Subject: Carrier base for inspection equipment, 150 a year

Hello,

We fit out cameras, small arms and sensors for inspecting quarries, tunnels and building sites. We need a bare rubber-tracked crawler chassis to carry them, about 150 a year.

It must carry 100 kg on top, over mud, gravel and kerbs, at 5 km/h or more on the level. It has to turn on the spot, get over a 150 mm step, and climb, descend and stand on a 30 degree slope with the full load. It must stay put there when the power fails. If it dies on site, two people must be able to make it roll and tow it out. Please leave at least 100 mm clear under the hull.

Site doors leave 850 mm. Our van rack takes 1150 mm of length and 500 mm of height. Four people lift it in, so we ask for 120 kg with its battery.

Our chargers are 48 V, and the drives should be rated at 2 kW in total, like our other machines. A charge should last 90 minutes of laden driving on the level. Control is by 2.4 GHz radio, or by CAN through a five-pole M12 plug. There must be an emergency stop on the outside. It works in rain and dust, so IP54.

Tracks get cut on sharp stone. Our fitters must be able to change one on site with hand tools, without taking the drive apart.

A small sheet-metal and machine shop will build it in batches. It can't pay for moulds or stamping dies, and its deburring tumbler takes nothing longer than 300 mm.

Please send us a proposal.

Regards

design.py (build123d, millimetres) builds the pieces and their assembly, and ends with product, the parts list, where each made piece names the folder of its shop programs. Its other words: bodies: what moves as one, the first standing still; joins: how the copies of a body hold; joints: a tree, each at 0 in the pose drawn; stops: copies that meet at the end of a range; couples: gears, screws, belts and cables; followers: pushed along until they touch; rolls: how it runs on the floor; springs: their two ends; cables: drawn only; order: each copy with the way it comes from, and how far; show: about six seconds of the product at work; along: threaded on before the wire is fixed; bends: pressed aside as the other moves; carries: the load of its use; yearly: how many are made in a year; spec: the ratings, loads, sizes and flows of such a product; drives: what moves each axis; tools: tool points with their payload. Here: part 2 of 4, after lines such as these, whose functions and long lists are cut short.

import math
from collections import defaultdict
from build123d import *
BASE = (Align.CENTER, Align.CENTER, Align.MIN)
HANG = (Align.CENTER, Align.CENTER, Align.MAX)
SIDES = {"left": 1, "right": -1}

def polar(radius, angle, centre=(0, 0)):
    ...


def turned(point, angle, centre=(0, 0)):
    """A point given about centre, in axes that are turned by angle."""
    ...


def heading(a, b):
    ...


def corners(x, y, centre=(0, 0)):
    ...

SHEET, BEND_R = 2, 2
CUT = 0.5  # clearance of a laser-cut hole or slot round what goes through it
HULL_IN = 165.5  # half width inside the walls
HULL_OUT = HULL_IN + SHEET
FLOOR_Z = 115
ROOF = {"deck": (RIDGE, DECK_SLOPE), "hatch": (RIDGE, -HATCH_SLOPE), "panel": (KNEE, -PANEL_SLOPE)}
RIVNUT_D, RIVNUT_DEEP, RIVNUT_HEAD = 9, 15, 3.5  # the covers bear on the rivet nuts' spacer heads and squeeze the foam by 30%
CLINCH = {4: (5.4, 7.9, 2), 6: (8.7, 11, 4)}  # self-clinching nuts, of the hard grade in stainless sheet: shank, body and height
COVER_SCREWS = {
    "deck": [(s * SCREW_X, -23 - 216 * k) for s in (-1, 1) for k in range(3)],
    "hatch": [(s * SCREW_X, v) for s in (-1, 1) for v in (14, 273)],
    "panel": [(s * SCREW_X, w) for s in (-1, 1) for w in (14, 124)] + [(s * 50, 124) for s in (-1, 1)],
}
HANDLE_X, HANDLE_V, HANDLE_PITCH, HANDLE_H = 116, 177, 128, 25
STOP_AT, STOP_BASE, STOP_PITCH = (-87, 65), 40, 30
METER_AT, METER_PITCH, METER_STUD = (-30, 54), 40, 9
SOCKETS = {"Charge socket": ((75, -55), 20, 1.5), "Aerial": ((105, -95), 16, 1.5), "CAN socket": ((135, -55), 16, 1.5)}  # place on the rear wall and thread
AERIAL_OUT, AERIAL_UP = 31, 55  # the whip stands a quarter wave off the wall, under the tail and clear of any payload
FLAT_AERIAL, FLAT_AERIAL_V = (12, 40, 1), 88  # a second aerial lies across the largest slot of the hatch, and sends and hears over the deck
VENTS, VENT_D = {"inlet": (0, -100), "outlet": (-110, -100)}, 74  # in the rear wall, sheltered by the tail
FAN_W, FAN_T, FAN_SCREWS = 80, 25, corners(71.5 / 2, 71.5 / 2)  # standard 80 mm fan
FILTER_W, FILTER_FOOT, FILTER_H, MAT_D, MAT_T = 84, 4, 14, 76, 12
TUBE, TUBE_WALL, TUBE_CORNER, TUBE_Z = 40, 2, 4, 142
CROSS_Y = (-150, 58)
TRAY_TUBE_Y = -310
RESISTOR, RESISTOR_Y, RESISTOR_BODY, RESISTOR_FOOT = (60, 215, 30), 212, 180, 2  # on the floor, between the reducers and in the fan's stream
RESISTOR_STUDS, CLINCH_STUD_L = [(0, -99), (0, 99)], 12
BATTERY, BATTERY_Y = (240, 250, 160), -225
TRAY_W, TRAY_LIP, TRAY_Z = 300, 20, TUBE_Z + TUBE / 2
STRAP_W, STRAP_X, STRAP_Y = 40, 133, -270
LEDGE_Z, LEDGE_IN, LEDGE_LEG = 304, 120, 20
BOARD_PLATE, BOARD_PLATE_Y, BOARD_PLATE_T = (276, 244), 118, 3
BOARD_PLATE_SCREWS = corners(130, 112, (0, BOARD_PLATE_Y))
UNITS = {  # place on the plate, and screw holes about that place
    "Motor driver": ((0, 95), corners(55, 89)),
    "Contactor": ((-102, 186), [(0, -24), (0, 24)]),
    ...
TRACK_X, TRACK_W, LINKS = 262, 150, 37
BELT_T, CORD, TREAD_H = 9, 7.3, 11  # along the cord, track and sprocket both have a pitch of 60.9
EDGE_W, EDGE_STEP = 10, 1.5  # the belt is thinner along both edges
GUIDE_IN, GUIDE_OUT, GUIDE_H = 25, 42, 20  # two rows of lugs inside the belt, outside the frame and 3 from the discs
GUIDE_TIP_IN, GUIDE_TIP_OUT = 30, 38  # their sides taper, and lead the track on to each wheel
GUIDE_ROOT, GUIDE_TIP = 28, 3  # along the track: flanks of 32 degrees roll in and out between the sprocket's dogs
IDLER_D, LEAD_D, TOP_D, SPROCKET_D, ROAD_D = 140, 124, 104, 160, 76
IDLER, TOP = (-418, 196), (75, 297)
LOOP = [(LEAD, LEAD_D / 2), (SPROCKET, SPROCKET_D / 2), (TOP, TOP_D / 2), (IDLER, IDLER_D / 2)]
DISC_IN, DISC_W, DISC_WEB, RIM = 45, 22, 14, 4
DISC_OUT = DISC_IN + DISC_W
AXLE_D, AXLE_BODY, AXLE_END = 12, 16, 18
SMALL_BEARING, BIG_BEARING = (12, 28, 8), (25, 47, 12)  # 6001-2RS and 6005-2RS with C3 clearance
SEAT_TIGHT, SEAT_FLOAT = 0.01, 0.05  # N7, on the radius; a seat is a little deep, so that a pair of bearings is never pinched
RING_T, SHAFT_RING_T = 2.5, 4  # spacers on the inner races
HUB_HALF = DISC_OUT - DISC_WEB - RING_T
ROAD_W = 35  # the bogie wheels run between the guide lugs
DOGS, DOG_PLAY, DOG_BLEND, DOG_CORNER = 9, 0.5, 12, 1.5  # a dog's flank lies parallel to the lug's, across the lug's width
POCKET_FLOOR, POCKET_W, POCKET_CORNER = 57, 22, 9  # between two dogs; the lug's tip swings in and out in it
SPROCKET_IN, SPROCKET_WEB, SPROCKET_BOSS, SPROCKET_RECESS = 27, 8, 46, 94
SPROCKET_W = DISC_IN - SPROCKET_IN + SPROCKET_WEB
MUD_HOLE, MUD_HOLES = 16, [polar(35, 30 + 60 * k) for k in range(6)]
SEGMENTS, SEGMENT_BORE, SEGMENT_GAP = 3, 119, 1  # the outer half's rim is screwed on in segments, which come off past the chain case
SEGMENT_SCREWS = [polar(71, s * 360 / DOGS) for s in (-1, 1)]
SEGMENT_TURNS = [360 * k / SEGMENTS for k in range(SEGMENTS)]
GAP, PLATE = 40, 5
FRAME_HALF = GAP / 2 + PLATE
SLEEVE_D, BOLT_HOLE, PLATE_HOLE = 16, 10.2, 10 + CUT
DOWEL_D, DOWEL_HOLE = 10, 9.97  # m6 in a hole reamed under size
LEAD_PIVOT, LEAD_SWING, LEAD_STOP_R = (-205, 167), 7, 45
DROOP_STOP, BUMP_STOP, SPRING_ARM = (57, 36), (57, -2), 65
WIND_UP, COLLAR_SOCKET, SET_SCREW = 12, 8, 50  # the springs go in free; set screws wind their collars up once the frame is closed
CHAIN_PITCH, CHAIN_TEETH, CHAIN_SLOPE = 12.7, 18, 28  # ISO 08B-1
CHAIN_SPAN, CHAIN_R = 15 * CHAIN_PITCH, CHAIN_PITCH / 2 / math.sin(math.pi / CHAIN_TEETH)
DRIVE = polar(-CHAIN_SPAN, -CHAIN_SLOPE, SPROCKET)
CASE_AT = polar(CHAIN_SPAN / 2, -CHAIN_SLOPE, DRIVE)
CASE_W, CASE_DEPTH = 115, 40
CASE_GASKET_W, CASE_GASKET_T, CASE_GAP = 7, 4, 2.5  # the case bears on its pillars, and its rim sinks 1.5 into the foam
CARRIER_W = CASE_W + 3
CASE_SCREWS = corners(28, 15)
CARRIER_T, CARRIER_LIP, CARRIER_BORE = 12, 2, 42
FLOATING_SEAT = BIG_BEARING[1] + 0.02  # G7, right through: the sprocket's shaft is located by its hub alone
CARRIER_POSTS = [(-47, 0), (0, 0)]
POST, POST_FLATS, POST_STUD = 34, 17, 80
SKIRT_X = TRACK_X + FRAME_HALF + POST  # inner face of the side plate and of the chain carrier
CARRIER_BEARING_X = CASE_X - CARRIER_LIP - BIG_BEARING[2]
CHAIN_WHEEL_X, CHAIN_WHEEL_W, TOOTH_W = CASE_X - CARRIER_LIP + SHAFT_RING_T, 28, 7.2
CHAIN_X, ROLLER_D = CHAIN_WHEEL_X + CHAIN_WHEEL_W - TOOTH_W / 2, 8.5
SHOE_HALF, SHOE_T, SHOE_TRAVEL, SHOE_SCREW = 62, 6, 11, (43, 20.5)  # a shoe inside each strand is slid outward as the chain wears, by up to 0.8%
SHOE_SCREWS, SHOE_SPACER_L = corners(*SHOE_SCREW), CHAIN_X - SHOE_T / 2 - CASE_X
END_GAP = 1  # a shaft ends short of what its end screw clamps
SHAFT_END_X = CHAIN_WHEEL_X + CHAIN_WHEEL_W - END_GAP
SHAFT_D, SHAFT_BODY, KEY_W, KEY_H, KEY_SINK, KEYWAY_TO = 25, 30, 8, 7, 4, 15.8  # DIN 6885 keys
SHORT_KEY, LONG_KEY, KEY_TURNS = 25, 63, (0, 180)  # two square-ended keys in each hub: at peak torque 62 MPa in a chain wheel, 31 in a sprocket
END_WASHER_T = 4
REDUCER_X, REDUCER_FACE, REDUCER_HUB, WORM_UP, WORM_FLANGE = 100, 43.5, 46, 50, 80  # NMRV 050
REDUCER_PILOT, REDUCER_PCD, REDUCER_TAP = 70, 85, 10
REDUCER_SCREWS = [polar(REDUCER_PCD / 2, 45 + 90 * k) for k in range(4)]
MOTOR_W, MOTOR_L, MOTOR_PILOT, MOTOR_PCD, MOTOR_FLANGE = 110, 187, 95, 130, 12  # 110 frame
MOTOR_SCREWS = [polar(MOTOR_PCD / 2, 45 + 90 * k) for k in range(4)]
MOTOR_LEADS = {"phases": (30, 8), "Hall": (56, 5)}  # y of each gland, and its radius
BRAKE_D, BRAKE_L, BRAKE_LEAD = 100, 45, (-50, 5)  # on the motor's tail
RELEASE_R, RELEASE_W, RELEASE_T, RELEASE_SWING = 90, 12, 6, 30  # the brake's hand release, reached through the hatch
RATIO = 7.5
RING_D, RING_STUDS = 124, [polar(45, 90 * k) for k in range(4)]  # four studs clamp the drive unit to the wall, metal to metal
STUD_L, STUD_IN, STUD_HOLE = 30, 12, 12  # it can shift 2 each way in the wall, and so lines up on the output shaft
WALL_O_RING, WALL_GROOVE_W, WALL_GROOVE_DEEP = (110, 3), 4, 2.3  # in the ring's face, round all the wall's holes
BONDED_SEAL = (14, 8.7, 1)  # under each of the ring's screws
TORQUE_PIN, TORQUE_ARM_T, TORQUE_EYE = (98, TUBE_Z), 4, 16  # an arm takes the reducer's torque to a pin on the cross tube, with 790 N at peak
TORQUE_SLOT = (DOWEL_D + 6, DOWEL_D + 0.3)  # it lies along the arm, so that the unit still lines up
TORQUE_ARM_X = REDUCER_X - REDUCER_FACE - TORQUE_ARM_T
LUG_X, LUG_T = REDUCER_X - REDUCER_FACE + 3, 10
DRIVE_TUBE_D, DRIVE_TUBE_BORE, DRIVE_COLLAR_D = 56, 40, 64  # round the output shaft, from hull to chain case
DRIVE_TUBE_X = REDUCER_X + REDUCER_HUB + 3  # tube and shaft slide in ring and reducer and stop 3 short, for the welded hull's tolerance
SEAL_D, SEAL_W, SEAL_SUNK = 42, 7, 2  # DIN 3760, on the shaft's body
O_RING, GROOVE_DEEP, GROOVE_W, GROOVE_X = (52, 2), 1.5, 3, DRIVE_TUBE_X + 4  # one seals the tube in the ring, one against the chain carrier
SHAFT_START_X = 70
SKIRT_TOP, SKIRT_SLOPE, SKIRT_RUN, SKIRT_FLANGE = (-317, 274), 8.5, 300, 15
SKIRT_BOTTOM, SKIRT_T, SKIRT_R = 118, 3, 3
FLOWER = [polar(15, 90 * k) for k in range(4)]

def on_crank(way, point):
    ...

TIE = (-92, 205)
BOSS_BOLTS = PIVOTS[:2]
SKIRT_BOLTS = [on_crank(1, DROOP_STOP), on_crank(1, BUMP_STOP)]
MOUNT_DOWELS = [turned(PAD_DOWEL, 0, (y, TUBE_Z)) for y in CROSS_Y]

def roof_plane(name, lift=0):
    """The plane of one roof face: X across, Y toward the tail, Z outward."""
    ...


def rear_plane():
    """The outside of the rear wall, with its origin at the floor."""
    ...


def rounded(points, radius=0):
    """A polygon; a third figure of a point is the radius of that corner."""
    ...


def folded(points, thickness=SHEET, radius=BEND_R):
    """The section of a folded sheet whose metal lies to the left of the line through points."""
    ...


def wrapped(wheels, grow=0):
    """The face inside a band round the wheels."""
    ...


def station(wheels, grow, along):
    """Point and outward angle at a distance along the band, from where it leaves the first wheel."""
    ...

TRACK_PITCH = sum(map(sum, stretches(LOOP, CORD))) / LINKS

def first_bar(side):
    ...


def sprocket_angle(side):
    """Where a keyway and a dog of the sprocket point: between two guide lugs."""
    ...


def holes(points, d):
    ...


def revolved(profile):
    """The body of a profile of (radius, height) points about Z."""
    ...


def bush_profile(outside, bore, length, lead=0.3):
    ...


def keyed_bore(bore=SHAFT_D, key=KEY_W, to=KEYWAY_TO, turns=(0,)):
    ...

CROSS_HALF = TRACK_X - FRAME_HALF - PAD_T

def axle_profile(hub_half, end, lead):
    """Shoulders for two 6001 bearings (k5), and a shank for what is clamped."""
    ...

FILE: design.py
ROAD_END, ROAD_TAP = FRAME_HALF - END_GAP, 14
WHEEL_AXLE = axle_profile(HUB_HALF, DISC_OUT + 1 + AXLE_END, 1.2)  # M12 at both ends
ROAD_AXLE = axle_profile(ROAD_W / 2, ROAD_END, 0.5)
AXLE_RING = bush_profile(17, AXLE_D + 0.1, RING_T, 0.2)
SHAFT_RING = bush_profile(31, SHAFT_D + 0.1, SHAFT_RING_T)


def make_wheel_axle():
    return revolved(WHEEL_AXLE)


def make_road_axle():
    """Ends inside the rocker plates, so that only a low, round screw head stands beside the guide lugs."""
    with BuildPart() as p:
        add(revolved(ROAD_AXLE))
        for way in (-1, 1):
            with Locations(Plane((0, 0, way * ROAD_END), z_dir=(0, 0, way))):
                Hole(4, ROAD_TAP)  # M8
    return p.part


def make_axle_ring():
    return revolved(AXLE_RING)


def make_shaft_ring():
    return revolved(SHAFT_RING)


DOG_H, SPROCKET_R, SEGMENT_SEAT = DISC_IN - SPROCKET_IN, SPROCKET_D / 2, SEGMENT_BORE / 2 - 0.1
SPROCKET_BLANK = bush_profile(SPROCKET_D, SHAFT_D, SPROCKET_W, 0.8)
OUTER_BLANK = [*SPROCKET_BLANK[:3], (SPROCKET_R, DOG_H - 0.3), (SPROCKET_R - 0.3, DOG_H), (SEGMENT_SEAT, DOG_H), (SEGMENT_SEAT, SPROCKET_W - 0.5), (SEGMENT_SEAT - 0.5, SPROCKET_W), *SPROCKET_BLANK[5:]]
RIM_SCREWS = [turned(q, turn) for turn in SEGMENT_TURNS for q in SEGMENT_SCREWS]


def sprocket_pocket():
    """The room for a lug between the first two dogs. Its mouth has the lug's slope; below that it is wider than the lug."""
    slope = (GUIDE_ROOT - GUIDE_TIP) / 2 / GUIDE_H
    root, mouth = GUIDE_ROOT / 2 + DOG_PLAY, SPROCKET_R - 1.1
    knee, lip = SPROCKET_R - (root - POCKET_W / 2) / slope, root - (SPROCKET_R - mouth) * slope
    half = [(POCKET_FLOOR, POCKET_W / 2, POCKET_CORNER), (knee, POCKET_W / 2, DOG_BLEND), (mouth, lip, DOG_CORNER), (mouth - 1.5, lip + 13, POCKET_CORNER), (mouth + 20, lip + 13, POCKET_CORNER)]
    return rounded([(*turned((u, v), 180 / DOGS), r) for u, v, r in [(u, -v, r) for u, v, r in half] + half[::-1]])


def sprocket_half(blank, deep):
    with BuildPart(mode=Mode.PRIVATE) as p:
        add(revolved(blank))
        with BuildSketch():
            Circle(SPROCKET_RECESS / 2)
            Circle(SPROCKET_BOSS / 2, mode=Mode.SUBTRACT)
        extrude(amount=DOG_H, mode=Mode.SUBTRACT)
        with BuildSketch():
            pocket = sprocket_pocket()
            with PolarLocations(0, DOGS):
                add(pocket)
        extrude(amount=deep, mode=Mode.SUBTRACT)
        with Locations(Plane.XY.offset(SPROCKET_W)), Locations(*MUD_HOLES):
            Hole(MUD_HOLE / 2, SPROCKET_WEB)
        extrude(keyed_bore(turns=KEY_TURNS), amount=SPROCKET_W, mode=Mode.SUBTRACT)
    return p.part


def make_sprocket():
    """The inner half: its web closes the pockets and guides the lugs."""
    return sprocket_half(SPROCKET_BLANK, DOG_H)


def make_outer_sprocket():
    """Its pockets go right through, so that the track slides off once the rim is taken away."""
    with BuildPart() as p:
        add(sprocket_half(OUTER_BLANK, SPROCKET_W))
        with Locations(Plane.XY.offset(DOG_H)), Locations(*RIM_SCREWS):
            Hole(3, DOG_H)  # M6
    return p.part


def make_rim_segment():
    """Closes the outer sprocket's pockets, and guides the lugs."""
    span = 180 / SEGMENTS
    with BuildPart() as p:
        with BuildSketch() as segment:
            Circle(SPROCKET_R)
            Circle(SEGMENT_BORE / 2, mode=Mode.SUBTRACT)
            apex = (SEGMENT_GAP / 2 / math.sin(math.radians(span)), 0)
            Polygon(apex, *[polar(SPROCKET_D, angle, apex) for angle in (-span, 0, span)], align=None, mode=Mode.INTERSECT)
            fillet(segment.vertices().filter_by(lambda v: abs(v.Y) > 1), 2)
            holes(SEGMENT_SCREWS, 6 + CUT)
        extrude(amount=SPROCKET_WEB)
    return p.part


# ================================================================ drive
SEAT_R, SLIDE_R, END_TAP = SHAFT_D / 2 + 0.004, SHAFT_D / 2 - 0.015, 20
SPROCKET_OUT = SPROCKET_IN + SPROCKET_W
SHOULDER = FRAME_HALF - 2 - BIG_BEARING[2]
SPROCKET_SHAFT_ENDS = (END_GAP - SPROCKET_OUT, SHAFT_END_X - TRACK_X)
SPROCKET_SHAFT = [(0, SPROCKET_SHAFT_ENDS[0]), (SLIDE_R - 1, SPROCKET_SHAFT_ENDS[0]), (SLIDE_R, SPROCKET_SHAFT_ENDS[0] + 1), (SLIDE_R, 1.8 - FRAME_HALF), (SEAT_R, 2 - FRAME_HALF), (SEAT_R, -SHOULDER),
                  (SHAFT_BODY / 2, -SHOULDER), (SHAFT_BODY / 2, SHOULDER), (SEAT_R, SHOULDER), (SEAT_R, FRAME_HALF - 2), (SLIDE_R, FRAME_HALF - 1.8),
                  (SLIDE_R, SPROCKET_SHAFT_ENDS[1] - 1), (SLIDE_R - 1, SPROCKET_SHAFT_ENDS[1]), (0, SPROCKET_SHAFT_ENDS[1])]
CHAIN_KEY_X, LONG_KEY_X = CHAIN_WHEEL_X + CHAIN_WHEEL_W / 2, REDUCER_X + 6
SPROCKET_KEY_U, SHORT_KEYWAY = SPROCKET_IN + SPROCKET_W / 2, SHORT_KEY + KEY_W  # a keyway's round ends lie beyond its square-ended key
SPROCKET_KEYS = {turn: [(z, SHORT_KEYWAY) for z in (-SPROCKET_KEY_U, SPROCKET_KEY_U, CHAIN_KEY_X - TRACK_X)] for turn in KEY_TURNS}
OUTPUT_SHAFT = [(0, SHAFT_START_X), (SLIDE_R - 1, SHAFT_START_X), (SLIDE_R, SHAFT_START_X + 1), (SLIDE_R, DRIVE_TUBE_X), (SHAFT_BODY / 2, DRIVE_TUBE_X),
                (SHAFT_BODY / 2, CARRIER_BEARING_X - 2), (SHAFT_BODY / 2 - 0.7, CARRIER_BEARING_X), (SLIDE_R, CARRIER_BEARING_X),
                (SLIDE_R, SHAFT_END_X - 1), (SLIDE_R - 1, SHAFT_END_X), (0, SHAFT_END_X)]
OUTPUT_KEYS = {turn: [(CHAIN_KEY_X, SHORT_KEYWAY)] + [(LONG_KEY_X, LONG_KEY)] * (turn == 0) for turn in KEY_TURNS}


def keyed_shaft(profile, keys, tapped):
    with BuildPart() as p:
        add(revolved(profile))
        for turn, row in keys.items():
            for z, length in row:
                with BuildSketch(Plane((*polar(SHAFT_D / 2 - KEY_SINK, turn), z), (0, 0, 1), (*polar(1, turn), 0))):
                    SlotOverall(length, KEY_W)
                extrude(amount=KEY_H, mode=Mode.SUBTRACT)
        for z, way in tapped:
            with Locations(Plane((0, 0, z), z_dir=(0, 0, way))):
                Hole(4, END_TAP)  # M8
    return p.part


def make_sprocket_shaft():
    return keyed_shaft(SPROCKET_SHAFT, SPROCKET_KEYS, zip(SPROCKET_SHAFT_ENDS, (-1, 1)))


def make_output_shaft():
    return keyed_shaft(OUTPUT_SHAFT, OUTPUT_KEYS, [(SHAFT_END_X, 1)])


END_WASHER = bush_profile(36, 8.5, END_WASHER_T)
SPACER_BORE = 8.5
SHOE_SPACER = bush_profile(SLEEVE_D, SPACER_BORE, SHOE_SPACER_L, 0.2)
RING_L = HULL_IN - REDUCER_X - REDUCER_FACE
RING_SEAT, RING_RECESS, RING_GRIP, RING_HEAD_HOLE, RING_TAP = REDUCER_PILOT / 2, 3, 11, 15, STUD_IN + 2
REDUCER_RING = [(RING_SEAT + 0.5, 0), (RING_D / 2 - 0.5, 0), (RING_D / 2, 0.5), (RING_D / 2, RING_L - 0.5), (RING_D / 2 - 0.5, RING_L), (DRIVE_TUBE_D / 2 + 0.8, RING_L),
                (DRIVE_TUBE_D / 2, RING_L - 2.2), (DRIVE_TUBE_D / 2, RING_RECESS), (RING_SEAT, RING_RECESS), (RING_SEAT, 0.5)]
TUBE_R, SEAL_FLOOR = DRIVE_TUBE_D / 2 - 0.04, DRIVE_TUBE_X + SEAL_SUNK + SEAL_W
GROOVE_R, COLLAR_R, COLLAR_X = DRIVE_TUBE_D / 2 - GROOVE_DEEP, DRIVE_COLLAR_D / 2, SKIRT_X - POST  # the collar stands between frame plate and carrier like a post
TUBE_GROOVE = [(TUBE_R, GROOVE_X), (GROOVE_R, GROOVE_X), (GROOVE_R, GROOVE_X + GROOVE_W), (TUBE_R, GROOVE_X + GROOVE_W)]
DRIVE_TUBE = [(SEAL_D / 2 + 0.4, DRIVE_TUBE_X), (TUBE_R - 0.6, DRIVE_TUBE_X), (TUBE_R, DRIVE_TUBE_X + 1.5), *TUBE_GROOVE, (TUBE_R, COLLAR_X), (COLLAR_R - 0.3, COLLAR_X), (COLLAR_R, COLLAR_X + 0.3),
              (COLLAR_R, SKIRT_X - GROOVE_DEEP - 0.5), (COLLAR_R - 0.5, SKIRT_X - GROOVE_DEEP), (GROOVE_R, SKIRT_X - GROOVE_DEEP), (GROOVE_R, SKIRT_X - 0.2), (GROOVE_R - 0.2, SKIRT_X),
              (BIG_BEARING[1] / 2 + 0.35, SKIRT_X), (BIG_BEARING[1] / 2 + 0.05, SKIRT_X - 0.3), (BIG_BEARING[1] / 2 + 0.05, CARRIER_BEARING_X), (DRIVE_TUBE_BORE / 2, CARRIER_BEARING_X),
              (DRIVE_TUBE_BORE / 2, SEAL_FLOOR), (SEAL_D / 2, SEAL_FLOOR), (SEAL_D / 2, DRIVE_TUBE_X + 1)]


def make_end_washer():
    return revolved(END_WASHER)


def make_reducer_ring():
    """Screwed to the NMRV 050's side flange (spigot 70 h8, 4 x M8 on 85); it carries the studs, and the drive tube slides in it."""
    with BuildPart() as p:
        add(revolved(REDUCER_RING))
        with Locations(Plane.XY.offset(RING_L)):
            with Locations(*REDUCER_SCREWS):
                CounterBoreHole(4.5, RING_HEAD_HOLE / 2, RING_L - RING_GRIP)
            with Locations(*RING_STUDS):
                Hole(4, RING_TAP)  # M8
        with BuildSketch(Plane.XY.offset(RING_L)):
            Circle(WALL_O_RING[0] / 2 + WALL_GROOVE_W)
            Circle(WALL_O_RING[0] / 2, mode=Mode.SUBTRACT)
        extrude(amount=-WALL_GROOVE_DEEP, mode=Mode.SUBTRACT)
    return p.part


def make_torque_arm():
    """Screwed to the reducer's inner flange; it passes under the motor's flange."""
    pin = (TORQUE_PIN[0] - DRIVE[0], TORQUE_PIN[1] - DRIVE[1])
    with BuildPart() as p:
        with BuildSketch():
            Circle(REDUCER_PCD / 2 + 10)
            add(wrapped([(pin, TORQUE_EYE), ((0, -20), 30)]))
            holes([(0, 0)], REDUCER_PILOT + CUT)
            holes(REDUCER_SCREWS, 8 + CUT)
            with Locations(pin):
                SlotOverall(*TORQUE_SLOT, rotation=heading(pin, (0, 0)), mode=Mode.SUBTRACT)
        extrude(amount=TORQUE_ARM_T)
    return p.part


def make_drive_tube():
    return revolved(DRIVE_TUBE)


CARRIER_BORES = [(s * CHAIN_SPAN / 2, 0) for s in (-1, 1)]


def make_chain_carrier():
    """The back of the chain case: it takes the chain's pull. The output shaft's bearing is pressed against a lip; that of the sprocket's shaft floats."""
    with BuildPart() as p:
        with BuildSketch():
            SlotCenterToCenter(CHAIN_SPAN, CARRIER_W)
            holes(CARRIER_BORES[:1], CARRIER_BORE)
            holes(CARRIER_BORES[1:], FLOATING_SEAT)
            holes(CARRIER_POSTS, 10.5)
            holes(SHOE_SCREWS, 8)  # M8
            holes(CASE_SCREWS, 5)  # M5
        extrude(amount=CARRIER_T)
        with Locations(CARRIER_BORES[0]):
            Cylinder(BIG_BEARING[1] / 2 - SEAT_TIGHT, CARRIER_T - CARRIER_LIP, align=BASE, mode=Mode.SUBTRACT)
    return p.part


def make_chain_shoe():
    """The chain's rollers run on its edge; it bridges the case's pillars."""
    (u, v), edge, beside = SHOE_SCREW, CHAIN_R - ROLLER_D / 2 - 0.2, 9.5
    half = [(u - beside, v + CUT, 3), (u - beside, CUT, 1), (u + beside, CUT, 1), (u + beside, 14, 10), (SHOE_HALF, edge - 3, 2), (SHOE_HALF - 10, edge, 30)]
    with BuildPart() as p:
        with BuildSketch():
            add(rounded(half + [(-x, y, r) for x, y, r in half[::-1]]))
            with Locations(*[(s * u, v - SHOE_TRAVEL / 2) for s in (-1, 1)]):
                SlotCenterToCenter(SHOE_TRAVEL, 8 + CUT, rotation=90, mode=Mode.SUBTRACT)
        extrude(amount=SHOE_T)
    return p.part


def make_shoe_spacer():
    return revolved(SHOE_SPACER)


def make_case_gasket():
    with BuildPart() as p:
        with BuildSketch():
            SlotCenterToCenter(CHAIN_SPAN, CARRIER_W)
            SlotCenterToCenter(CHAIN_SPAN, CARRIER_W - 2 * CASE_GASKET_W, mode=Mode.SUBTRACT)
        extrude(amount=CASE_GASKET_T)
    return p.part


def make_case_face():
    with BuildPart() as p:
        with BuildSketch():
            SlotCenterToCenter(CHAIN_SPAN, CASE_W)
            holes(CASE_SCREWS, 5.5)
        extrude(amount=SHEET)
    return p.part


def make_case_rim():
    """One of two halves, butt welded in the middle of the straights."""
    with BuildPart() as p:
        with BuildSketch():
            SlotCenterToCenter(CHAIN_SPAN, CASE_W)
            SlotCenterToCenter(CHAIN_SPAN, CASE_W - 2 * SHEET, mode=Mode.SUBTRACT)
            Rectangle(CHAIN_SPAN, 2 * CASE_W, align=(Align.MIN, Align.CENTER), mode=Mode.INTERSECT)
        extrude(amount=CASE_DEPTH - CASE_GAP)
    return p.part


def side_plate(side):
    """Its inner face lies on z = 0, X runs to the rear and Y up; the top flange is folded toward the hull."""
    start = turned((0, -SKIRT_T - SKIRT_R), SKIRT_SLOPE, SKIRT_TOP)
    end = polar(SKIRT_RUN, SKIRT_SLOPE, start)
    outline = [(*start, 0), (-304, 240, 80), (-303, 191, 1), (-266, 172, 70), (-243, 122, 0), (-234, 86, 4), (-207, 86, 4), (-180, SKIRT_BOTTOM, 3), (-14, SKIRT_BOTTOM, 3), (2, 92, 4), (35, 92, 4),
               (52, SKIRT_BOTTOM, 3), (232, SKIRT_BOTTOM, 2), (225, 232, 0), (125, 283, 0), (20, 290, 0), (*end, 0)]
    with BuildPart() as p:
        with BuildSketch():
            add(rounded(outline))
            add(wrapped([((38, 267), 54), (TOP, TOP_D / 2 + 3), ((42, 320), 54)]), mode=Mode.SUBTRACT)
            with Locations(CASE_AT):
                SlotCenterToCenter(CHAIN_SPAN, CASE_W + 8, rotation=-CHAIN_SLOPE, mode=Mode.SUBTRACT)
            holes([LEAD_PIVOT], 13)
            holes([turned(q, 0, LEAD_PIVOT) for q in FLOWER], 4.5)
            holes([BOSS_BOLTS[1]], 35)
            holes([TIE, on_crank(-1, BUMP_STOP)], 18)
            holes(SKIRT_BOLTS, 11)
            for y, wide in ((-79, 10), (-58, 9), (-39, 6)):
                add(rounded([(y, 234), (y + 6, 218), (y + 6 + wide, 218), (y + wide, 234), (y + 6 + wide, 250), (y + 6, 250)], 0.8), mode=Mode.SUBTRACT)
            for y, stem, barb in ((-267, 11, 14), (-248, 12, 16), (-226, 15, 18), (-199, 20, 20)):
                for length, angle in ((stem, 180), (barb, 70), (barb, -70)):
                    with Locations(polar(length / 2, angle, (y, 233))):
                        SlotCenterToCenter(length, SKIRT_T, rotation=angle, mode=Mode.SUBTRACT)
        extrude(amount=side * SKIRT_T)
        with BuildSketch(Plane((*start, 0), (*polar(1, SKIRT_SLOPE + 90), 0), (*polar(1, SKIRT_SLOPE), 0))):
            top = SKIRT_T + SKIRT_R
            points = [(-1, side * SKIRT_T), (top, side * SKIRT_T), (top, side * (SKIRT_T - SKIRT_FLANGE))]
            add(folded(points[::-side], SKIRT_T, SKIRT_R))
        extrude(amount=SKIRT_RUN - 12)
    return p.part


def make_left_side_plate():
    return side_plate(1)


def make_right_side_plate():
    return side_plate(-1)


# ================================================================ bought pieces
def guide_lug(side):
    """Hangs from the belt's inner face; its root reaches a tenth of its height into the belt."""
    def flank(root, tip):
        return [(root + (root - tip) / 10, GUIDE_H / 10), (tip, -GUIDE_H)]

    with BuildPart(mode=Mode.PRIVATE) as p:
        with BuildSketch(Plane.YZ):
            Polygon(*flank(-GUIDE_ROOT / 2, -GUIDE_TIP / 2), *flank(GUIDE_ROOT / 2, GUIDE_TIP / 2)[::-1], align=None)
        extrude(amount=TRACK_W / 2, both=True)
        with BuildSketch(Plane.XZ):
            Polygon(*flank(side * GUIDE_IN, side * GUIDE_TIP_IN), *flank(side * GUIDE_OUT, side * GUIDE_TIP_OUT)[::-1], align=None)
        extrude(amount=GUIDE_ROOT, both=True, mode=Mode.INTERSECT)
    return p.part


def tread():
    """What repeats on the track, on the belt's outer face: X across, Y along, Z outward. The bar, then the lugs between two bars."""
    sunk, half = 3, TRACK_W / 2
    with BuildPart(mode=Mode.PRIVATE) as bar:
        with BuildSketch(Plane.YZ):
            Polygon((-7, -sunk), (7, -sunk), (4, TREAD_H), (-4, TREAD_H), align=None)
        extrude(amount=half, both=True)
        with BuildSketch(Plane.XZ):
            Polygon((1 - half, -sunk), (half - 1, -sunk), (half - 1, 1.5), (half - 16, TREAD_H), (16 - half, TREAD_H), (1 - half, 1.5), align=None)
        extrude(amount=10, both=True, mode=Mode.INTERSECT)
        with Locations((0, 0, -sunk)):
            Box(30, 28, TREAD_H - 1.3 + sunk, align=BASE)
        with Locations((0, 0, TREAD_H)):
            Box(108, 2, 4, mode=Mode.SUBTRACT)
            with Locations((0, -9.5), (0, 9.5)):
                Box(22, 2.5, 6, mode=Mode.SUBTRACT)
        with Locations((0, 0, -BELT_T)):
            add([guide_lug(side) for side in (-1, 1)])
    with BuildPart(mode=Mode.PRIVATE) as lugs:
        with BuildSketch(Plane.XY.offset(-sunk)):
            Polygon((-22, -17), (22, -17), (9, -6), (9, 6), (22, 17), (-22, 17), (-9, 6), (-9, -6), align=None)
        extrude(amount=sunk + 1.2)
        for s in (-1, 1):
            with BuildSketch(Plane.XY.offset(-sunk)):
                with Locations(Location((s * 46, -1), 90 + s * 45)):
                    Polygon((-17, -3), (-10, -5.5), (17, -2.5), (17, 2.5), (-10, 5.5), (-17, 3), align=None)
            extrude(amount=sunk + TREAD_H - 1.5)
            with Locations(Location((s * 47, -2, TREAD_H), 90 + s * 45)):
                Box(21, 2.4, 7, mode=Mode.SUBTRACT)
    return bar.part, lugs.part


def track(side):
    """Z runs across the track."""
    def place(along):
        point, angle = station(LOOP, CORD, along)
        return Plane((*polar(BELT_T - CORD, angle, point), 0), (0, 0, -1), (*polar(1, angle), 0)).location

    bar, lugs = tread()
    with BuildPart() as p:
        for thickness, half in ((BELT_T - EDGE_STEP, TRACK_W / 2), (BELT_T, TRACK_W / 2 - EDGE_W)):
            with BuildSketch():
                add(wrapped(LOOP, thickness))
                add(wrapped(LOOP), mode=Mode.SUBTRACT)
            extrude(amount=half, both=True)
        add([place(first_bar(side) + (k + shift) * TRACK_PITCH) * solid for k in range(LINKS) for shift, part in ((0, bar), (0.5, lugs)) for solid in part.solids()], clean=False)
    return p.part


def make_left_track():
    return track(1)


def make_right_track():
    return track(-1)


def make_chain_wheel():
    with BuildPart() as p:
        with BuildSketch(Plane.XY.offset(CHAIN_WHEEL_W)):
            Circle(CHAIN_R + 2.7)
            with PolarLocations(CHAIN_R, CHAIN_TEETH):
                Circle(4.3, mode=Mode.SUBTRACT)
                Polygon((-1.5, -4), (4, -6.2), (4, 6.2), (-1.5, 4), align=None, mode=Mode.SUBTRACT)
        extrude(amount=-TOOTH_W)
        Cylinder(28, CHAIN_WHEEL_W, align=BASE)
        extrude(keyed_bore(turns=KEY_TURNS), amount=CHAIN_WHEEL_W, mode=Mode.SUBTRACT)
    return p.part


def make_chain():
    step = 360 / CHAIN_TEETH
    phase = (sprocket_angle(1) + CHAIN_SLOPE + 90) % step / step
    pins = []
    for centre, start in ((CHAIN_SPAN / 2, -90), (-CHAIN_SPAN / 2, 90)):
        pins += [polar(CHAIN_R, start + (k + phase) * step, (centre, 0)) for k in range(CHAIN_TEETH // 2)]
        pins += [turned((-CHAIN_R, -(k + phase) * CHAIN_PITCH), start, (centre, 0)) for k in range(round(CHAIN_SPAN / CHAIN_PITCH))]
    with BuildPart() as p:
        with Locations(*pins):
            Cylinder(ROLLER_D / 2, 7.75)
            Cylinder(2.2, 17)
        for k, z in ((0, 3.875), (1, 5.675)):
            with BuildSketch(Plane.XY.offset(z), Plane.XY.offset(-z - 1.6)):
                for a, b in zip(pins[k::2], (pins[1:] + pins[:1])[k::2]):
                    with Locations(((a[0] + b[0]) / 2, (a[1] + b[1]) / 2)):
                        SlotCenterToCenter(math.dist(a, b), 11.6, rotation=heading(a, b))
            extrude(amount=1.6)
    return p.part


def make_reducer():
    """NMRV 050: origin on the output axis, which runs along X; the input flange faces -Y."""
    with BuildPart() as p:
        with BuildSketch(Plane.YZ):
            add(rounded([(-60, -60), (60, -60), (60, 84), (-60, 84)], 10))
        extrude(amount=36, both=True)
        with BuildSketch(Plane.YZ):
            Circle(50)
        extrude(amount=REDUCER_FACE, both=True)
        with BuildSketch(Plane.YZ):
            Circle(REDUCER_PILOT / 2 - 0.02)
        extrude(amount=REDUCER_HUB, both=True)
        with BuildSketch(Plane.XZ.offset(60)):
            with Locations((0, WORM_UP)):
                Circle(34)
        extrude(amount=WORM_FLANGE - 60)
        with BuildSketch(Plane.XZ.offset(WORM_FLANGE)):
            with Locations((0, WORM_UP)):
                RectangleRounded(MOTOR_W, MOTOR_W, 8)
                holes(MOTOR_SCREWS, 8)
        extrude(amount=-14)
        with Locations(Plane((0, -WORM_FLANGE, WORM_UP), z_dir=(0, -1, 0))):
            Hole(MOTOR_PILOT / 2, 4)
            Hole(13, 6)
        with Locations(Plane((0, 4.8 - WORM_FLANGE, WORM_UP), z_dir=(0, 1, 0))):
            Cylinder(15.2, 125.2, align=BASE, mode=Mode.SUBTRACT)
        with Locations(Plane.YZ):
            Cylinder(34.4, 24, mode=Mode.SUBTRACT)
            Cylinder(20.2, 100, mode=Mode.SUBTRACT)
        for s in (-1, 1):
            with Locations(Plane((s * REDUCER_FACE, 0, 0), (0, 1, 0), (s, 0, 0))), Locations(*REDUCER_SCREWS):
                Hole(4, REDUCER_TAP)
    return p.part


def make_worm_wheel():
    with BuildPart() as p:
        Cylinder(34.2, 23.6)
        Cylinder(20, 2 * REDUCER_HUB)
        extrude(keyed_bore(), amount=REDUCER_HUB, both=True, mode=Mode.SUBTRACT)
    return p.part


def make_worm():
    """From the input flange inward; bore 19 with a 6 mm keyway."""
    with BuildPart() as p:
        with Locations((0, 0, 5)):
            Cylinder(15, 124.8, align=BASE)
        extrude(keyed_bore(19, 6, 12.3), amount=44, mode=Mode.SUBTRACT)
    return p.part

MOTOR_Y = DRIVE[0] - WORM_FLANGE
GLAND_H = 14


def make_motor():
    """The flange face lies on z = 0, the shaft points along Z and the glands along Y."""
    with BuildPart() as p:
        with BuildSketch():
            RectangleRounded(MOTOR_W, MOTOR_W, 8)
            holes(MOTOR_SCREWS, 9)
        extrude(amount=-MOTOR_FLANGE)
        with BuildSketch():
            Rectangle(MOTOR_W, MOTOR_W)
            with Locations(*corners(MOTOR_W / 2, MOTOR_W / 2)):
                RectangleRounded(38, 38, 9, mode=Mode.SUBTRACT)
        extrude(amount=-MOTOR_L)
        Cylinder(MOTOR_PILOT / 2 - 0.02, 3, align=BASE)
        for y, r in MOTOR_LEADS.values():
            with Locations(Plane((0, MOTOR_W / 2, y - MOTOR_Y), z_dir=(0, 1, 0))):
                Cylinder(r, GLAND_H, align=BASE)
        Cylinder(9.7, 2 * MOTOR_L, mode=Mode.SUBTRACT)
        with Locations((0, 0, -25)):
            Cylinder(30.2, 120.4, align=HANG, mode=Mode.SUBTRACT)
    return p.part


BRAKE_DISC_R, BRAKE_DISC_T, BRAKE_DISC_Z = 36, 8, -MOTOR_L - 6
RELEASE_RING, RELEASE_Z = (39, 46), BRAKE_DISC_Z - BRAKE_DISC_T / 2


def release_handle(angle):
    """The lever's blade, turned by angle from upright."""
    with BuildSketch(mode=Mode.PRIVATE) as sketch:
        with Locations(polar((RELEASE_R + RELEASE_RING[0]) / 2, 90 + angle)):
            SlotOverall(RELEASE_R - RELEASE_RING[0], RELEASE_W, rotation=90 + angle)
    return sketch.sketch


def make_release_lever():
    """Its ring has ramps that lift the brake's armature, and stays where it is turned to."""
    with BuildPart() as p:
        with BuildSketch(Plane.XY.offset(RELEASE_Z)):
            Circle(RELEASE_RING[1])
            add(release_handle(-RELEASE_SWING / 2))
            Circle(RELEASE_RING[0] + 0.1, mode=Mode.SUBTRACT)
        extrude(amount=RELEASE_T / 2, both=True)
    return p.part


def make_motor_brake():
    """Its springs clamp the rotor's disc unless its coil has current or its lever is turned."""
    with BuildPart() as p:
        with Locations((0, 0, -MOTOR_L)):
            Cylinder(BRAKE_D / 2, BRAKE_L, align=HANG)
        chamfer(p.edges().sort_by(Axis.Z)[0], 2)
        with Locations((0, 0, -MOTOR_L)):
            Cylinder(9.7, 10, align=HANG, mode=Mode.SUBTRACT)
        with Locations((0, 0, BRAKE_DISC_Z + 0.2)):
            Cylinder(BRAKE_DISC_R + 0.2, BRAKE_DISC_T + 0.4, align=HANG, mode=Mode.SUBTRACT)
        with BuildSketch(Plane.XY.offset(RELEASE_Z)):
            Circle(RELEASE_RING[1] + 0.1)
            add([release_handle(angle) for angle in (-RELEASE_SWING / 2, -RELEASE_SWING / 6, RELEASE_SWING / 6, RELEASE_SWING / 2)])
            Circle(RELEASE_RING[0], mode=Mode.SUBTRACT)
        extrude(amount=RELEASE_T / 2 + 0.1, both=True, mode=Mode.SUBTRACT)
        with Locations(Plane((0, BRAKE_D / 2 + GLAND_H, BRAKE_LEAD[0] - MOTOR_Y), z_dir=(0, 1, 0))):
            Cylinder(BRAKE_LEAD[1], GLAND_H + 1, align=HANG)
    return p.part


def make_motor_rotor():
    back = BRAKE_DISC_Z - BRAKE_DISC_T
    with BuildPart() as p:
        add(revolved([(0, back), (BRAKE_DISC_R, back), (BRAKE_DISC_R, BRAKE_DISC_Z), (9.49, BRAKE_DISC_Z), (9.49, -145.2), (30, -145.2), (30, -25.2), (9.49, -25.2), (9.49, 39), (8.5, 40), (0, 40)]))
        with BuildSketch(Plane((6, 0, 23), (0, 0, 1), (1, 0, 0))):
            SlotOverall(28, 5.98)
        extrude(amount=6)
    return p.part


def make_motor_rest():
    """The motor presses it down by a tenth of its height."""
    with BuildPart() as p:
        Box(50, 30, 25, align=BASE)
    return p.part


def block(size, radius, z=0, at=(0, 0)):
    """A case with round upright edges, for the bought electric units."""
    with BuildPart(mode=Mode.PRIVATE) as p:
        with BuildSketch(Plane.XY.offset(z)):
            with Locations(at):
                RectangleRounded(size[0], size[1], radius)
        extrude(amount=size[2])
    return p.part


FOOT_T, MOTOR_PLUG_X, BRAKE_PLUG_X = 3, 70, 44
BATTERY_POLES, CHARGE_PORT, SENSE_PORT = {"+": (-90, 95), "-": (-30, 95)}, (36, 59), (18, 130)  # the ports are on its back: across and up
GRIP_HALF, GRIP_H, GRIP_BAR = 56, 36, 6  # the pack's carrying handle


def make_battery():
    with BuildPart() as p:
        add(block(BATTERY, 8))
        with Locations(Plane.XY.offset(BATTERY[2])), Locations(*BATTERY_POLES.values()):
            Cylinder(9, 16, align=BASE)
        with BuildSketch(Plane.XZ), Locations((0, BATTERY[2])):
            RectangleRounded(2 * GRIP_HALF, 2 * GRIP_H, 14)
            RectangleRounded(2 * (GRIP_HALF - GRIP_BAR), 2 * (GRIP_H - GRIP_BAR), 14 - GRIP_BAR, mode=Mode.SUBTRACT)
        extrude(amount=10, both=True)
        for (x, z), wide, high in ((CHARGE_PORT, 18, 14), (SENSE_PORT, 12, 8)):
            add(block((wide, 16, high), 2, z - high / 2, (x, BATTERY[1] / 2)))
    return p.part


def unit(name, foot, case, *extras):
    with BuildPart() as p:
        add(block((*foot, FOOT_T), 3))
        add(block(case, 3))
        for size, z, at in extras:
            add(block(size, 1, z, at))
        with Locations(Plane.XY.offset(FOOT_T)), Locations(*UNITS[name][1]):
            Hole(2.25, FOOT_T)
    return p.part


def make_motor_driver():
    plugs = [((10, *size), 24, (s * (MOTOR_PLUG_X - 5), MOTOR_LEADS[lead][0] - 95)) for lead, size in (("phases", (18, 14)), ("Hall", (12, 8))) for s in (-1, 1)]
    power = [((14, 12, 14), 24, (-30, -86)), ((32, 14, 14), 36, (-80, 25)), ((16, 14, 8), 28, (71, -15)), ((10, 10, 8), 22, (-43, 86))]
    brakes = [((10, 12, 8), 14, (s * BRAKE_PLUG_X, -86)) for s in (-1, 1)]
    resistor, sense = ((16, 12, 12), 12, (0, -86)), ((8, 12, 6), 15, (SENSE_PORT[0], -86))
    return unit("Motor driver", (130, 190), (130, 166, 50), *plugs, *power, *brakes, resistor, sense)


RESISTOR_LEAD_Y = -70


def make_brake_resistor():
    with BuildPart() as p:
        add(block((*RESISTOR[:2], RESISTOR_FOOT), 3))
        add(block((RESISTOR[0], RESISTOR_BODY, RESISTOR[2]), 2))
        with Locations((0, RESISTOR_LEAD_Y, RESISTOR[2])):
            Cylinder(6, GLAND_H, align=BASE)
        with Locations(Plane.XY.offset(RESISTOR_FOOT)), Locations(*RESISTOR_STUDS):
            Hole(2.75, RESISTOR_FOOT)
    return p.part


def make_fan():
    with BuildPart() as p:
        with BuildSketch():
            RectangleRounded(FAN_W, FAN_W, 4)
            Circle(FAN_W / 2 - 2, mode=Mode.SUBTRACT)
            holes(FAN_SCREWS, 4.5)
            Circle(16)
        extrude(amount=FAN_T)
        with BuildSketch(), PolarLocations(0, 4, 45):
            Rectangle(FAN_W / 2, 3, align=(Align.MIN, Align.CENTER))
        extrude(amount=3)
        with PolarLocations(25, 7), Locations((0, 0, 14)):
            Box(22, 20, 1.2, rotation=(40, 0, 0))
    return p.part


def make_vent_filter():
    """A slotted hood that holds the mat against the wall."""
    with BuildPart() as p:
        add(block((FILTER_W, FILTER_W, FILTER_FOOT), 5))
        Cylinder(FAN_W / 2, FILTER_H, align=BASE)
        Cylinder(MAT_D / 2, MAT_T, align=BASE, mode=Mode.SUBTRACT)
        with BuildSketch():
            with GridLocations(0, 9, 1, 7):
                Rectangle(VENT_D, 6)
            Circle(VENT_D / 2 - 1, mode=Mode.INTERSECT)
            with Locations(*FAN_SCREWS):
                Circle(2.25)
        extrude(amount=FILTER_H, mode=Mode.SUBTRACT)
    return p.part


def make_contactor():
    return unit("Contactor", (30, 60), (38, 40, 37), ((12, 12, 12), 37, (-11, -12)), ((12, 12, 12), 37, (11, -12)), ((12, 8, 8), 37, (0, 12)))


def make_fuse_holder():
    return unit("Fuse holder", (24, 70), (24, 48, 37), ((14, 12, 12), 37, (0, -16)), ((14, 12, 12), 37, (0, 16)), ((10, 8, 8), 29, (-16, 8)))


def make_converter():
    return unit("Converter", (76, 40), (56, 40, 22), ((10, 8, 8), 22, (-18, 10)), ((10, 8, 8), 22, (18, 0)))


def make_receiver():
    return unit("Receiver", (60, 26), (40, 26, 14), ((10, 8, 8), 14, (10, -6)), *[((6, 6, 8), 14, (x, 8)) for x in (-10, 10)])


STOP_BASE_H, STOP_COLLAR_D, STOP_COLLAR_H = 5, 32, 10


def make_stop_switch():
    with BuildPart() as p:
        add(block((STOP_BASE, STOP_BASE, STOP_BASE_H), 4))
        Cylinder(STOP_COLLAR_D / 2, STOP_COLLAR_H, align=BASE)
        chamfer(p.edges().sort_by(Axis.Z)[-1], 1)
        Cylinder(11, 34, align=HANG)
        with Locations(Plane.XY.offset(STOP_BASE_H)), Locations(*corners(STOP_PITCH / 2, STOP_PITCH / 2)):
            Hole(2.25, STOP_BASE_H)
    return p.part


def make_stop_knob():
    with BuildPart() as p:
        with Locations((0, 0, STOP_COLLAR_H)):
            add(revolved([(0, 0), (8, 0), (8, 1.5), (14, 2), (14, 7), (0, 7)]))
        fillet(p.edges().sort_by(Axis.Z)[-1], 4)
    return p.part


def make_battery_meter():
    with BuildPart() as p:
        add(block((52, 38, 4), 2))
        add(block((40, 24, 1), 1, 3.5), mode=Mode.SUBTRACT)
        Cylinder(6, 10, align=HANG)
        with Locations((-METER_PITCH / 2, 0), (METER_PITCH / 2, 0)):
            Cylinder(2, METER_STUD, align=HANG)
    return p.part


TOGGLE_DEPTH = 18


def make_toggle_switch():
    with BuildPart() as p:
        add(revolved([(0, -SHEET), (3, -SHEET), (3, 6), (1.3, 6), (1.7, 15), (0, 16)]))
        with Locations((0, 0, -SHEET)):
            Box(13, 8, 11, align=HANG)
            with Locations((-4, 0), (4, 0)):
                Box(2, 1, TOGGLE_DEPTH - SHEET, align=HANG)
    return p.part


def wall_socket(name):
    """Flange on z = 0, thread toward -Z."""
    d, out = SOCKETS[name][1], 14
    return revolved([(0, -16), (d / 2, -16), (d / 2, 0), (d / 2 + 3, 0), (d / 2 + 3, 3), (d / 2 + 0.5, 3), (d / 2 + 0.5, out - 1), (d / 2 - 0.5, out), (0, out)])


def make_charge_socket():
    return wall_socket("Charge socket")


def make_can_socket():
    return wall_socket("CAN socket")


def make_aerial():
    """A bulkhead mount with an elbow; the whip points along -Y, up the wall."""
    with BuildPart() as p:
        add(wall_socket("Aerial"))
        Cylinder(6, AERIAL_OUT + 7, align=BASE)
        with Locations(Plane((0, 0, AERIAL_OUT), z_dir=(0, -1, 0))):
            add(revolved([(0, 0), (5, 0), (4, AERIAL_UP - 2), (2.5, AERIAL_UP), (0, AERIAL_UP)]))
    return p.part


def make_flat_aerial():
    return block(FLAT_AERIAL, 1)


CLIP_H, CLIPS_Y = 7, (50, 190)


def make_cable_clip():
    with BuildPart() as p:
        add(block((19, 19, 2), 2))
        add(block((11, 8, CLIP_H + 4), 1))
        with Locations(Plane.XZ), Locations((0, CLIP_H)):
            Cylinder(3, 8, mode=Mode.SUBTRACT)
        with Locations((0, 0, CLIP_H)):
            Box(4.5, 8, 4, align=BASE, mode=Mode.SUBTRACT)
    return p.part


def make_lamp():
    return block((70, 20, 5), 3)


def make_handle():
    leg = 8
    with BuildPart() as p:
        with BuildSketch(Plane.YZ):
            out, inside = (HANDLE_PITCH + leg) / 2, (HANDLE_PITCH - leg) / 2
            add(rounded([(-out, 0, 0), (-inside, 0, 0), (-inside, HANDLE_H - 6, 8), (inside, HANDLE_H - 6, 8), (inside, 0, 0), (out, 0, 0), (out, HANDLE_H, 14), (-out, HANDLE_H, 14)]))
        extrude(amount=5.5, both=True)
        fillet([e for e in p.edges() if abs(e.center().X) > 5 and e.center().Z > 0.1], 1.2)
        with Locations((0, -HANDLE_PITCH / 2), (0, HANDLE_PITCH / 2)):
            Cylinder(2, 10, align=BASE, mode=Mode.SUBTRACT)
    return p.part


def hexagon(flats):
    with BuildSketch(mode=Mode.PRIVATE) as sketch:
        RegularPolygon(flats / 2, 6, major_radius=False)
    return sketch.sketch


HEADS = {"ISO4762": {4: (7, 4, 3), 8: (13, 8, 6), 10: (16, 10, 8)},
         "ISO7380": {3: (5.7, 1.65, 2), 4: (7.6, 2.2, 2.5), 5: (9.5, 2.75, 3), 6: (10.5, 3.3, 4), 8: (14, 4.4, 5)},
         "ISO4017": {10: (16, 6.4, 0)}}
SCREW_FLANGE = (17.8, 1.5)  # ISO 7380-2, M8
NUTS = {"ISO10511": {4: (7, 3.2, 5), 5: (8, 4.7, 6.2), 8: (13, 6.8, 9.2), 10: (16, 8.4, 11.4), 12: (18, 10.8, 14.4)},
        "ISO4035": {6: (10, 3, 3), 10: (16, 5, 5), 16: (24, 8, 8), 20: (30, 10, 10)}}


def make_screw(kind, d, length):
    across, high, key = HEADS[kind][d]
    with BuildPart() as p:
        add(revolved([(0, 0), (0, -length), (0.4 * d, -length), (d / 2, 0.1 * d - length), (d / 2, 0)]))
        if kind == "ISO4017":
            extrude(hexagon(across), amount=high)
        elif kind == "ISO4762":
            add(revolved([(0, 0), (across / 2, 0), (across / 2, 0.9 * high), (across / 2 - 0.1 * high, high), (0, high)]))
        else:
            with BuildSketch(Plane.XZ):
                with BuildLine():
                    Polyline((0.35 * d, high), (0, high), (0, 0), (across / 2, 0), (across / 2, 0.15 * high))
                    RadiusArc((0.35 * d, high), (across / 2, 0.15 * high), 0.55 * across)
                make_face()
            revolve(axis=Axis.Z)
        if key:
            extrude(Pos(0, 0, high) * hexagon(key), amount=-0.55 * high, mode=Mode.SUBTRACT)
    return p.part


def make_flanged_screw(length):
    with BuildPart() as p:
        add(make_screw("ISO7380", 8, length))
        Cylinder(SCREW_FLANGE[0] / 2, SCREW_FLANGE[1], align=BASE)
    return p.part


def make_set_screw():
    with BuildPart() as p:
        add(revolved([(0, 0), (0, -SET_SCREW), (4, -SET_SCREW), (5, 1 - SET_SCREW), (5, 0)]))
        extrude(hexagon(5), amount=-6, mode=Mode.SUBTRACT)
    return p.part


def make_nut(kind, d):
    flats, high, total = NUTS[kind][d]
    with BuildPart() as p:
        extrude(hexagon(flats), amount=high)
        add(revolved([(0, 0), (flats / 2, 0), (0.6 * flats, 0.07 * flats), (0.6 * flats, high - 0.07 * flats), (flats / 2, high), (0, high)]), mode=Mode.INTERSECT)
        if total > high:
            add(revolved([(0, high), (0.47 * flats, high), (0.47 * flats, total - 1), (0.47 * flats - 1, total), (0, total)]))
        Cylinder(d / 2, total, align=BASE, mode=Mode.SUBTRACT)
    return p.part


def make_ring(outside, bore, start, end):
    """Washers, standoffs and rods."""
    return revolved([(bore / 2, start), (outside / 2, start), (outside / 2, end), (bore / 2, end)])


def make_dowel(length):
    r = DOWEL_D / 2
    return revolved([(0, 0), (r - 1, 0), (r, 1), (r, length - 1), (r - 1, length), (0, length)])


def make_rivet_nut():
    r = RIVNUT_D / 2
    return revolved([(3, RIVNUT_HEAD), (3, -RIVNUT_DEEP), (0, -RIVNUT_DEEP), (0, -17), (r - 0.5, -17), (r, -16.5), (r, 0), (6.5, 0), (6.5, RIVNUT_HEAD)])


def make_clinch_nut(d):
    shank, body, high = CLINCH[d]
    return revolved([(d / 2, -0.9), (shank / 2, -0.9), (shank / 2, 0), (body / 2, 0), (body / 2, high), (d / 2, high)])


def make_pillar():
    with BuildPart() as p:
        extrude(hexagon(8), amount=CASE_DEPTH)
        Cylinder(2.5, 8, align=HANG)
        with Locations((0, 0, CASE_DEPTH)):
            Hole(2.5, 12)
    return p.part


RACES = {SMALL_BEARING: (17.1, 24), BIG_BEARING: (32, 42)}


def make_inner_race(bearing):
    return make_ring(RACES[bearing][0], bearing[0], 0, bearing[2])


def make_outer_race(bearing):
    (seal, land), r, w = (d / 2 for d in RACES[bearing]), bearing[1] / 2, bearing[2]
    return revolved([(seal + 0.02, 0.3), (land, 0.3), (land, 0), (r, 0), (r, w), (land, w), (land, w - 0.3), (seal + 0.02, w - 0.3)])


def make_key(length):
    """Lies along Z; X points away from the shaft's axis. The long key has round ends, the short ones square."""
    with BuildPart() as p:
        with BuildSketch(Plane((SHAFT_D / 2 - KEY_SINK, 0, 0), (0, 0, 1), (1, 0, 0))):
            (SlotOverall if length == LONG_KEY else Rectangle)(length, KEY_W)
        extrude(amount=KEY_H)
    return p.part


def make_o_ring(size):
    with BuildPart() as p:
        Torus(sum(size) / 2, size[1] / 2)
    return p.part


def make_shaft_seal():
    """The lip faces the weather, toward +Z."""
    case, lip = SEAL_D / 2 + 0.1, SHAFT_BODY / 2 - 0.3
    return revolved([(lip + 0.8, 0), (case, 0), (case, SEAL_W), (case - 1.6, SEAL_W), (case - 1.6, 1.8), (lip + 2.5, 1.8), (lip + 2.5, SEAL_W - 1), (lip + 1, SEAL_W - 1), (lip, SEAL_W - 2)])


# ================================================================ where each copy stands, and the order of assembly
places, bodies, listed = defaultdict(list), defaultdict(list, hull=[]), {}
joins, joints, stops, couples, followers, bends, springs, drives = [], [], [], [], [], [], [], []
X, Y, Z = Vector(1, 0, 0), Vector(0, 1, 0), Vector(0, 0, 1)


def across(x, point, way=1, turn=0):
    """A place whose Z runs across the robot, and whose X is turned from the rearward direction."""
    return Plane((x, *point), (0, *polar(1, turn)), (way, 0, 0)).location


def axis_of(place):
    return Plane(place).z_dir


def put(piece, place, body="hull"):
    places[piece].append(place)
    copy = f"{piece}-{len(places[piece])}"
    bodies[body].append(copy)
    return copy


def step(copies, way=None, travel=30):
    copies = [copies] if isinstance(copies, str) else list(copies)
    return {"put": copies} if way is None else {"put": copies, "from": [round(v, 4) for v in way], "travel": travel}


def group(name, steps):
    return {"group": name, "steps": steps}


def fit(piece, spots, body="hull", travel=30, way=1, join=None):
    """Puts a copy at each spot, and gives the step that brings them in along their Z."""
    copies = [put(piece, spot, body) for spot in spots]
    if join:
        joins.extend([copy, *join] for copy in copies)
    return step(copies, axis_of(spots[0]) * way, travel)


def screws(kind, d, length, spots, body="hull", locked_in=None):
    # Every screw without a lock nut takes medium threadlocker, which also seals it; only those in turning shafts are listed as glued
    name = {"ISO4762": "Cap screw", "ISO7380": "Button screw", "ISO4017": "Hexagon bolt"}[kind] + f" M{d}x{length}"
    listed[name] = {"bought": f"{kind} M{d}x{length}", "finish": "stainless steel"}
    return fit(name, spots, body, length + 5, join=locked_in and (locked_in, "glue"))


def nuts(d, spots, body="hull"):
    listed[f"Locknut M{d}"] = {"bought": f"ISO10511 M{d}", "finish": "stainless steel"}
    return fit(f"Locknut M{d}", spots, body, 22)


def bearing(size, place, inner, outer, shaft=None, housing=None, way=1, travel=40):
    """Both races of a bearing that stands on place."""
    pair = [put(f"Inner race {size}", place, inner), put(f"Outer race {size}", place, outer)]
    joins.extend([race, other, "press"] for race, other in zip(pair, (shaft, housing)) if other)
    return step(pair, axis_of(place) * way, travel)


def hinge(name, on, x, point, limits=None, way=1, **words):
    joints.append({"name": name, "type": "hinge", "on": on, "moves": name, "at": [x, *point], "axis": [way, 0, 0], **({"range": list(limits)} if limits else {}), **words})


def flipped(place):
    return place * Rot(180, 0, 0)


def through_panel(brought, x):
    """A step at the inside of the rear wall, x from the middle, with its whole way in by the rear panel's opening."""
    return {"put": brought["put"], "path": [[round(30 * v, 2) for v in brought["from"]], [round(-x / 6, 2), 0, 0], [0, 0, 200]]}


def keys(x, point, side, body, length=SHORT_KEY, turns=KEY_TURNS):
    angles = [sprocket_angle(side) + turn for turn in turns]
    return [step(put(f"Key 8x7x{length}", across(x, point, side, angle), body), Vector(0, *polar(1, angle)), 8) for angle in angles]


def build_hull():
    belly, roof = put("Belly", Pos()), put("Roof frame", Pos())
    walls = [put("Side wall", across(x, (0, 0))) for x in (HULL_IN, -HULL_OUT)]
    tubes = [put("Cross tube", across(0, (y, TUBE_Z))) for y in CROSS_Y]
    short = put("Tray tube", across(0, (TRAY_TUBE_Y, TUBE_Z)))
    tray = put("Battery tray", Pos(0, BATTERY_Y, TRAY_Z))
    ledges = [put("Ledge", Pos(0, BOARD_PLATE_Y, LEDGE_Z) * Rot(0, 0, turn)) for turn in (0, 180)]
    lugs = [put("Torque lug", across(x, TORQUE_PIN)) for x in (LUG_X, -LUG_X - LUG_T)]
    steps = [step(belly), fit("Clinch stud M5", [Pos(0, RESISTOR_Y, FLOOR_Z) * Pos(*q) for q in RESISTOR_STUDS], way=-1, join=(belly, "press")),
             step(walls[0], X), step(walls[1], -X), step(tubes, X, 420), step(lugs, Y), step(short, Z, 300), step(tray, Z, 260)]
    for ledge, (name, side) in zip(ledges, SIDES.items()):
        spots = [flipped(Pos(x, y, LEDGE_Z - SHEET)) for x, y in BOARD_PLATE_SCREWS if x * side > 0]
        steps += [group(f"{name} ledge", [step(ledge), fit("Clinch nut M6", spots, join=(ledge, "press"))]), step(f"@{name} ledge", Z, 120)]
    joins.extend([a, b, "weld"] for a in walls for b in (belly, roof, short, *tubes))  # TIG, dressed round outside; 309L filler where stainless meets mild steel
    joins.extend([a, b, "weld"] for a, b in ((belly, roof), (tray, short), (tray, tubes[0]), *zip(ledges, walls), *[(lug, tubes[1]) for lug in lugs]))
    steps.append(step(roof, Z, 130))
    for side, lug in zip(SIDES.values(), lugs):
        steps.append(fit("Dowel 10x20", [across(side * (LUG_X + LUG_T), TORQUE_PIN, -side)], join=(lug, "press")))
        pads = [put("Mount pad", across(side * CROSS_HALF, (y, TUBE_Z), side, 90 - 90 * side)) for y in CROSS_Y]
        joins.extend([pad, tube, "weld"] for pad, tube in zip(pads, tubes))
        steps.append(step(pads, X * side))
        for point, pad in zip(MOUNT_DOWELS, pads):  # the track frame hangs on these while its bolts go in
            steps.append(fit("Dowel 10x20", [across(side * (TRACK_X - GAP / 2 - CUT - 20), point, side)], join=(pad, "press")))
    for name in ROOF:
        steps.append(fit("Rivet nut", [roof_plane(name).location * Pos(*q) for q in COVER_SCREWS[name]], join=(roof, "crimp")))
    steps.append(fit("Rivet nut", [Pos(s * STRAP_X, STRAP_Y, TRAY_Z + SHEET) for s in (-1, 1)], join=(tray, "crimp")))
    steps.append(fit("Motor rest", [Pos(s * REDUCER_X, CROSS_Y[1], TRAY_Z) for s in (1, -1)], join=(tubes[1], "glue")))
    for name in ROOF:
        steps.append(fit(f"{name.capitalize()} gasket", [roof_plane(name).location], join=(roof, "glue")))
    for name, (at, d, _) in SOCKETS.items():
        place = rear_plane().location * Pos(*at)
        steps += [fit(name, [place]), through_panel(fit(f"Thin nut M{d}", [flipped(place * Pos(0, 0, -SHEET))]), at[0])]
    return steps


def build_drive_unit(name, side):
    """Motor, reducer, ring and torque arm are screwed together on the bench, lowered in through the deck's opening, and slid into the wall and on to the arm's pin.
    The four nuts are tightened last, when the output shaft and the chain carrier have lined the unit up. The wall is masked under ring and washers."""
    x, angle = side * REDUCER_X, sprocket_angle(side)
    shaft, rotor, release = f"{name} output shaft", f"{name} motor", f"{name} brake release"
    flange = Plane((x, MOTOR_Y, DRIVE[1] + WORM_UP), (-1, 0, 0), (0, 1, 0)).location
    case, wheel, worm = put("Reducer", Pos(x, *DRIVE)), put("Worm wheel", across(x, DRIVE, side, angle), shaft), put("Worm", flange, rotor)
    motor, brake = [put("Motor", flange), put("Motor rotor", flange, rotor)], [put("Release lever", flange, release), put("Motor brake", flange)]
    face, wall, inner = (across(side * at, DRIVE, side) for at in (REDUCER_X + REDUCER_FACE, HULL_OUT, TORQUE_ARM_X))
    arm = put("Torque arm", across(side * (TORQUE_ARM_X + TORQUE_ARM_T / 2) - TORQUE_ARM_T / 2, DRIVE))
    unit_steps = [step([case, wheel, worm]), step([*motor, *brake], -Y, 50), screws("ISO4762", 8, 25, [flipped(flange * Pos(*q, -MOTOR_FLANGE)) for q in MOTOR_SCREWS]),
                  fit("Reducer ring", [face]), fit("Bonded seal M8", [face * Pos(*q, RING_GRIP) for q in REDUCER_SCREWS]),
                  screws("ISO4762", 8, 20, [face * Pos(*q, RING_GRIP + BONDED_SEAL[2]) for q in REDUCER_SCREWS]),
                  fit("Ring stud", [face * Pos(*q, RING_L + STUD_L - STUD_IN) for q in RING_STUDS]), fit("Wall O-ring", [face * Pos(0, 0, RING_L - WALL_GROOVE_DEEP / 2)]),
                  step(arm, -side * X), fit("Flanged screw M8x12", [flipped(inner * Pos(*q)) for q in REDUCER_SCREWS])]
    # With both levers turned, a dead robot rolls on its worms and is towed by a sling round its cross tubes.
    joints.append({"name": release, "type": "hinge", "on": "hull", "moves": release, "at": list(flange.position), "axis": [0, 1, 0], "range": [0, RELEASE_SWING], "holds_by": brake})
    stops.extend({"joint": release, "at": end, "between": brake} for end in (0, RELEASE_SWING))
    hinge(shaft, "hull", x, DRIVE)
    joints.append({"name": rotor, "type": "hinge", "on": "hull", "moves": rotor, "at": list(flange.position), "axis": [0, 1, 0]})
    couples.append({"follows": rotor, "drive": shaft, "ratio": RATIO, "between": [worm, wheel], "unit": True})
    drives.append({"joint": f"{name} sprocket", "by": motor, "rated": 44, "peak": 116, "speed": 1400 * 6 / RATIO, "brake": True})
    return [group(f"{name} drive unit", unit_steps),
            {"put": [f"@{name} drive unit"], "path": [[-side * 12, 0, 0], [0, 0, 1], [-side * 36, 0, 0], [0, 0, 58], [0, -357, 0], [0, 0, 280]]},
            fit("Large washer M8", [wall * Pos(*q) for q in RING_STUDS]), nuts(8, [wall * Pos(*q, 2) for q in RING_STUDS])]
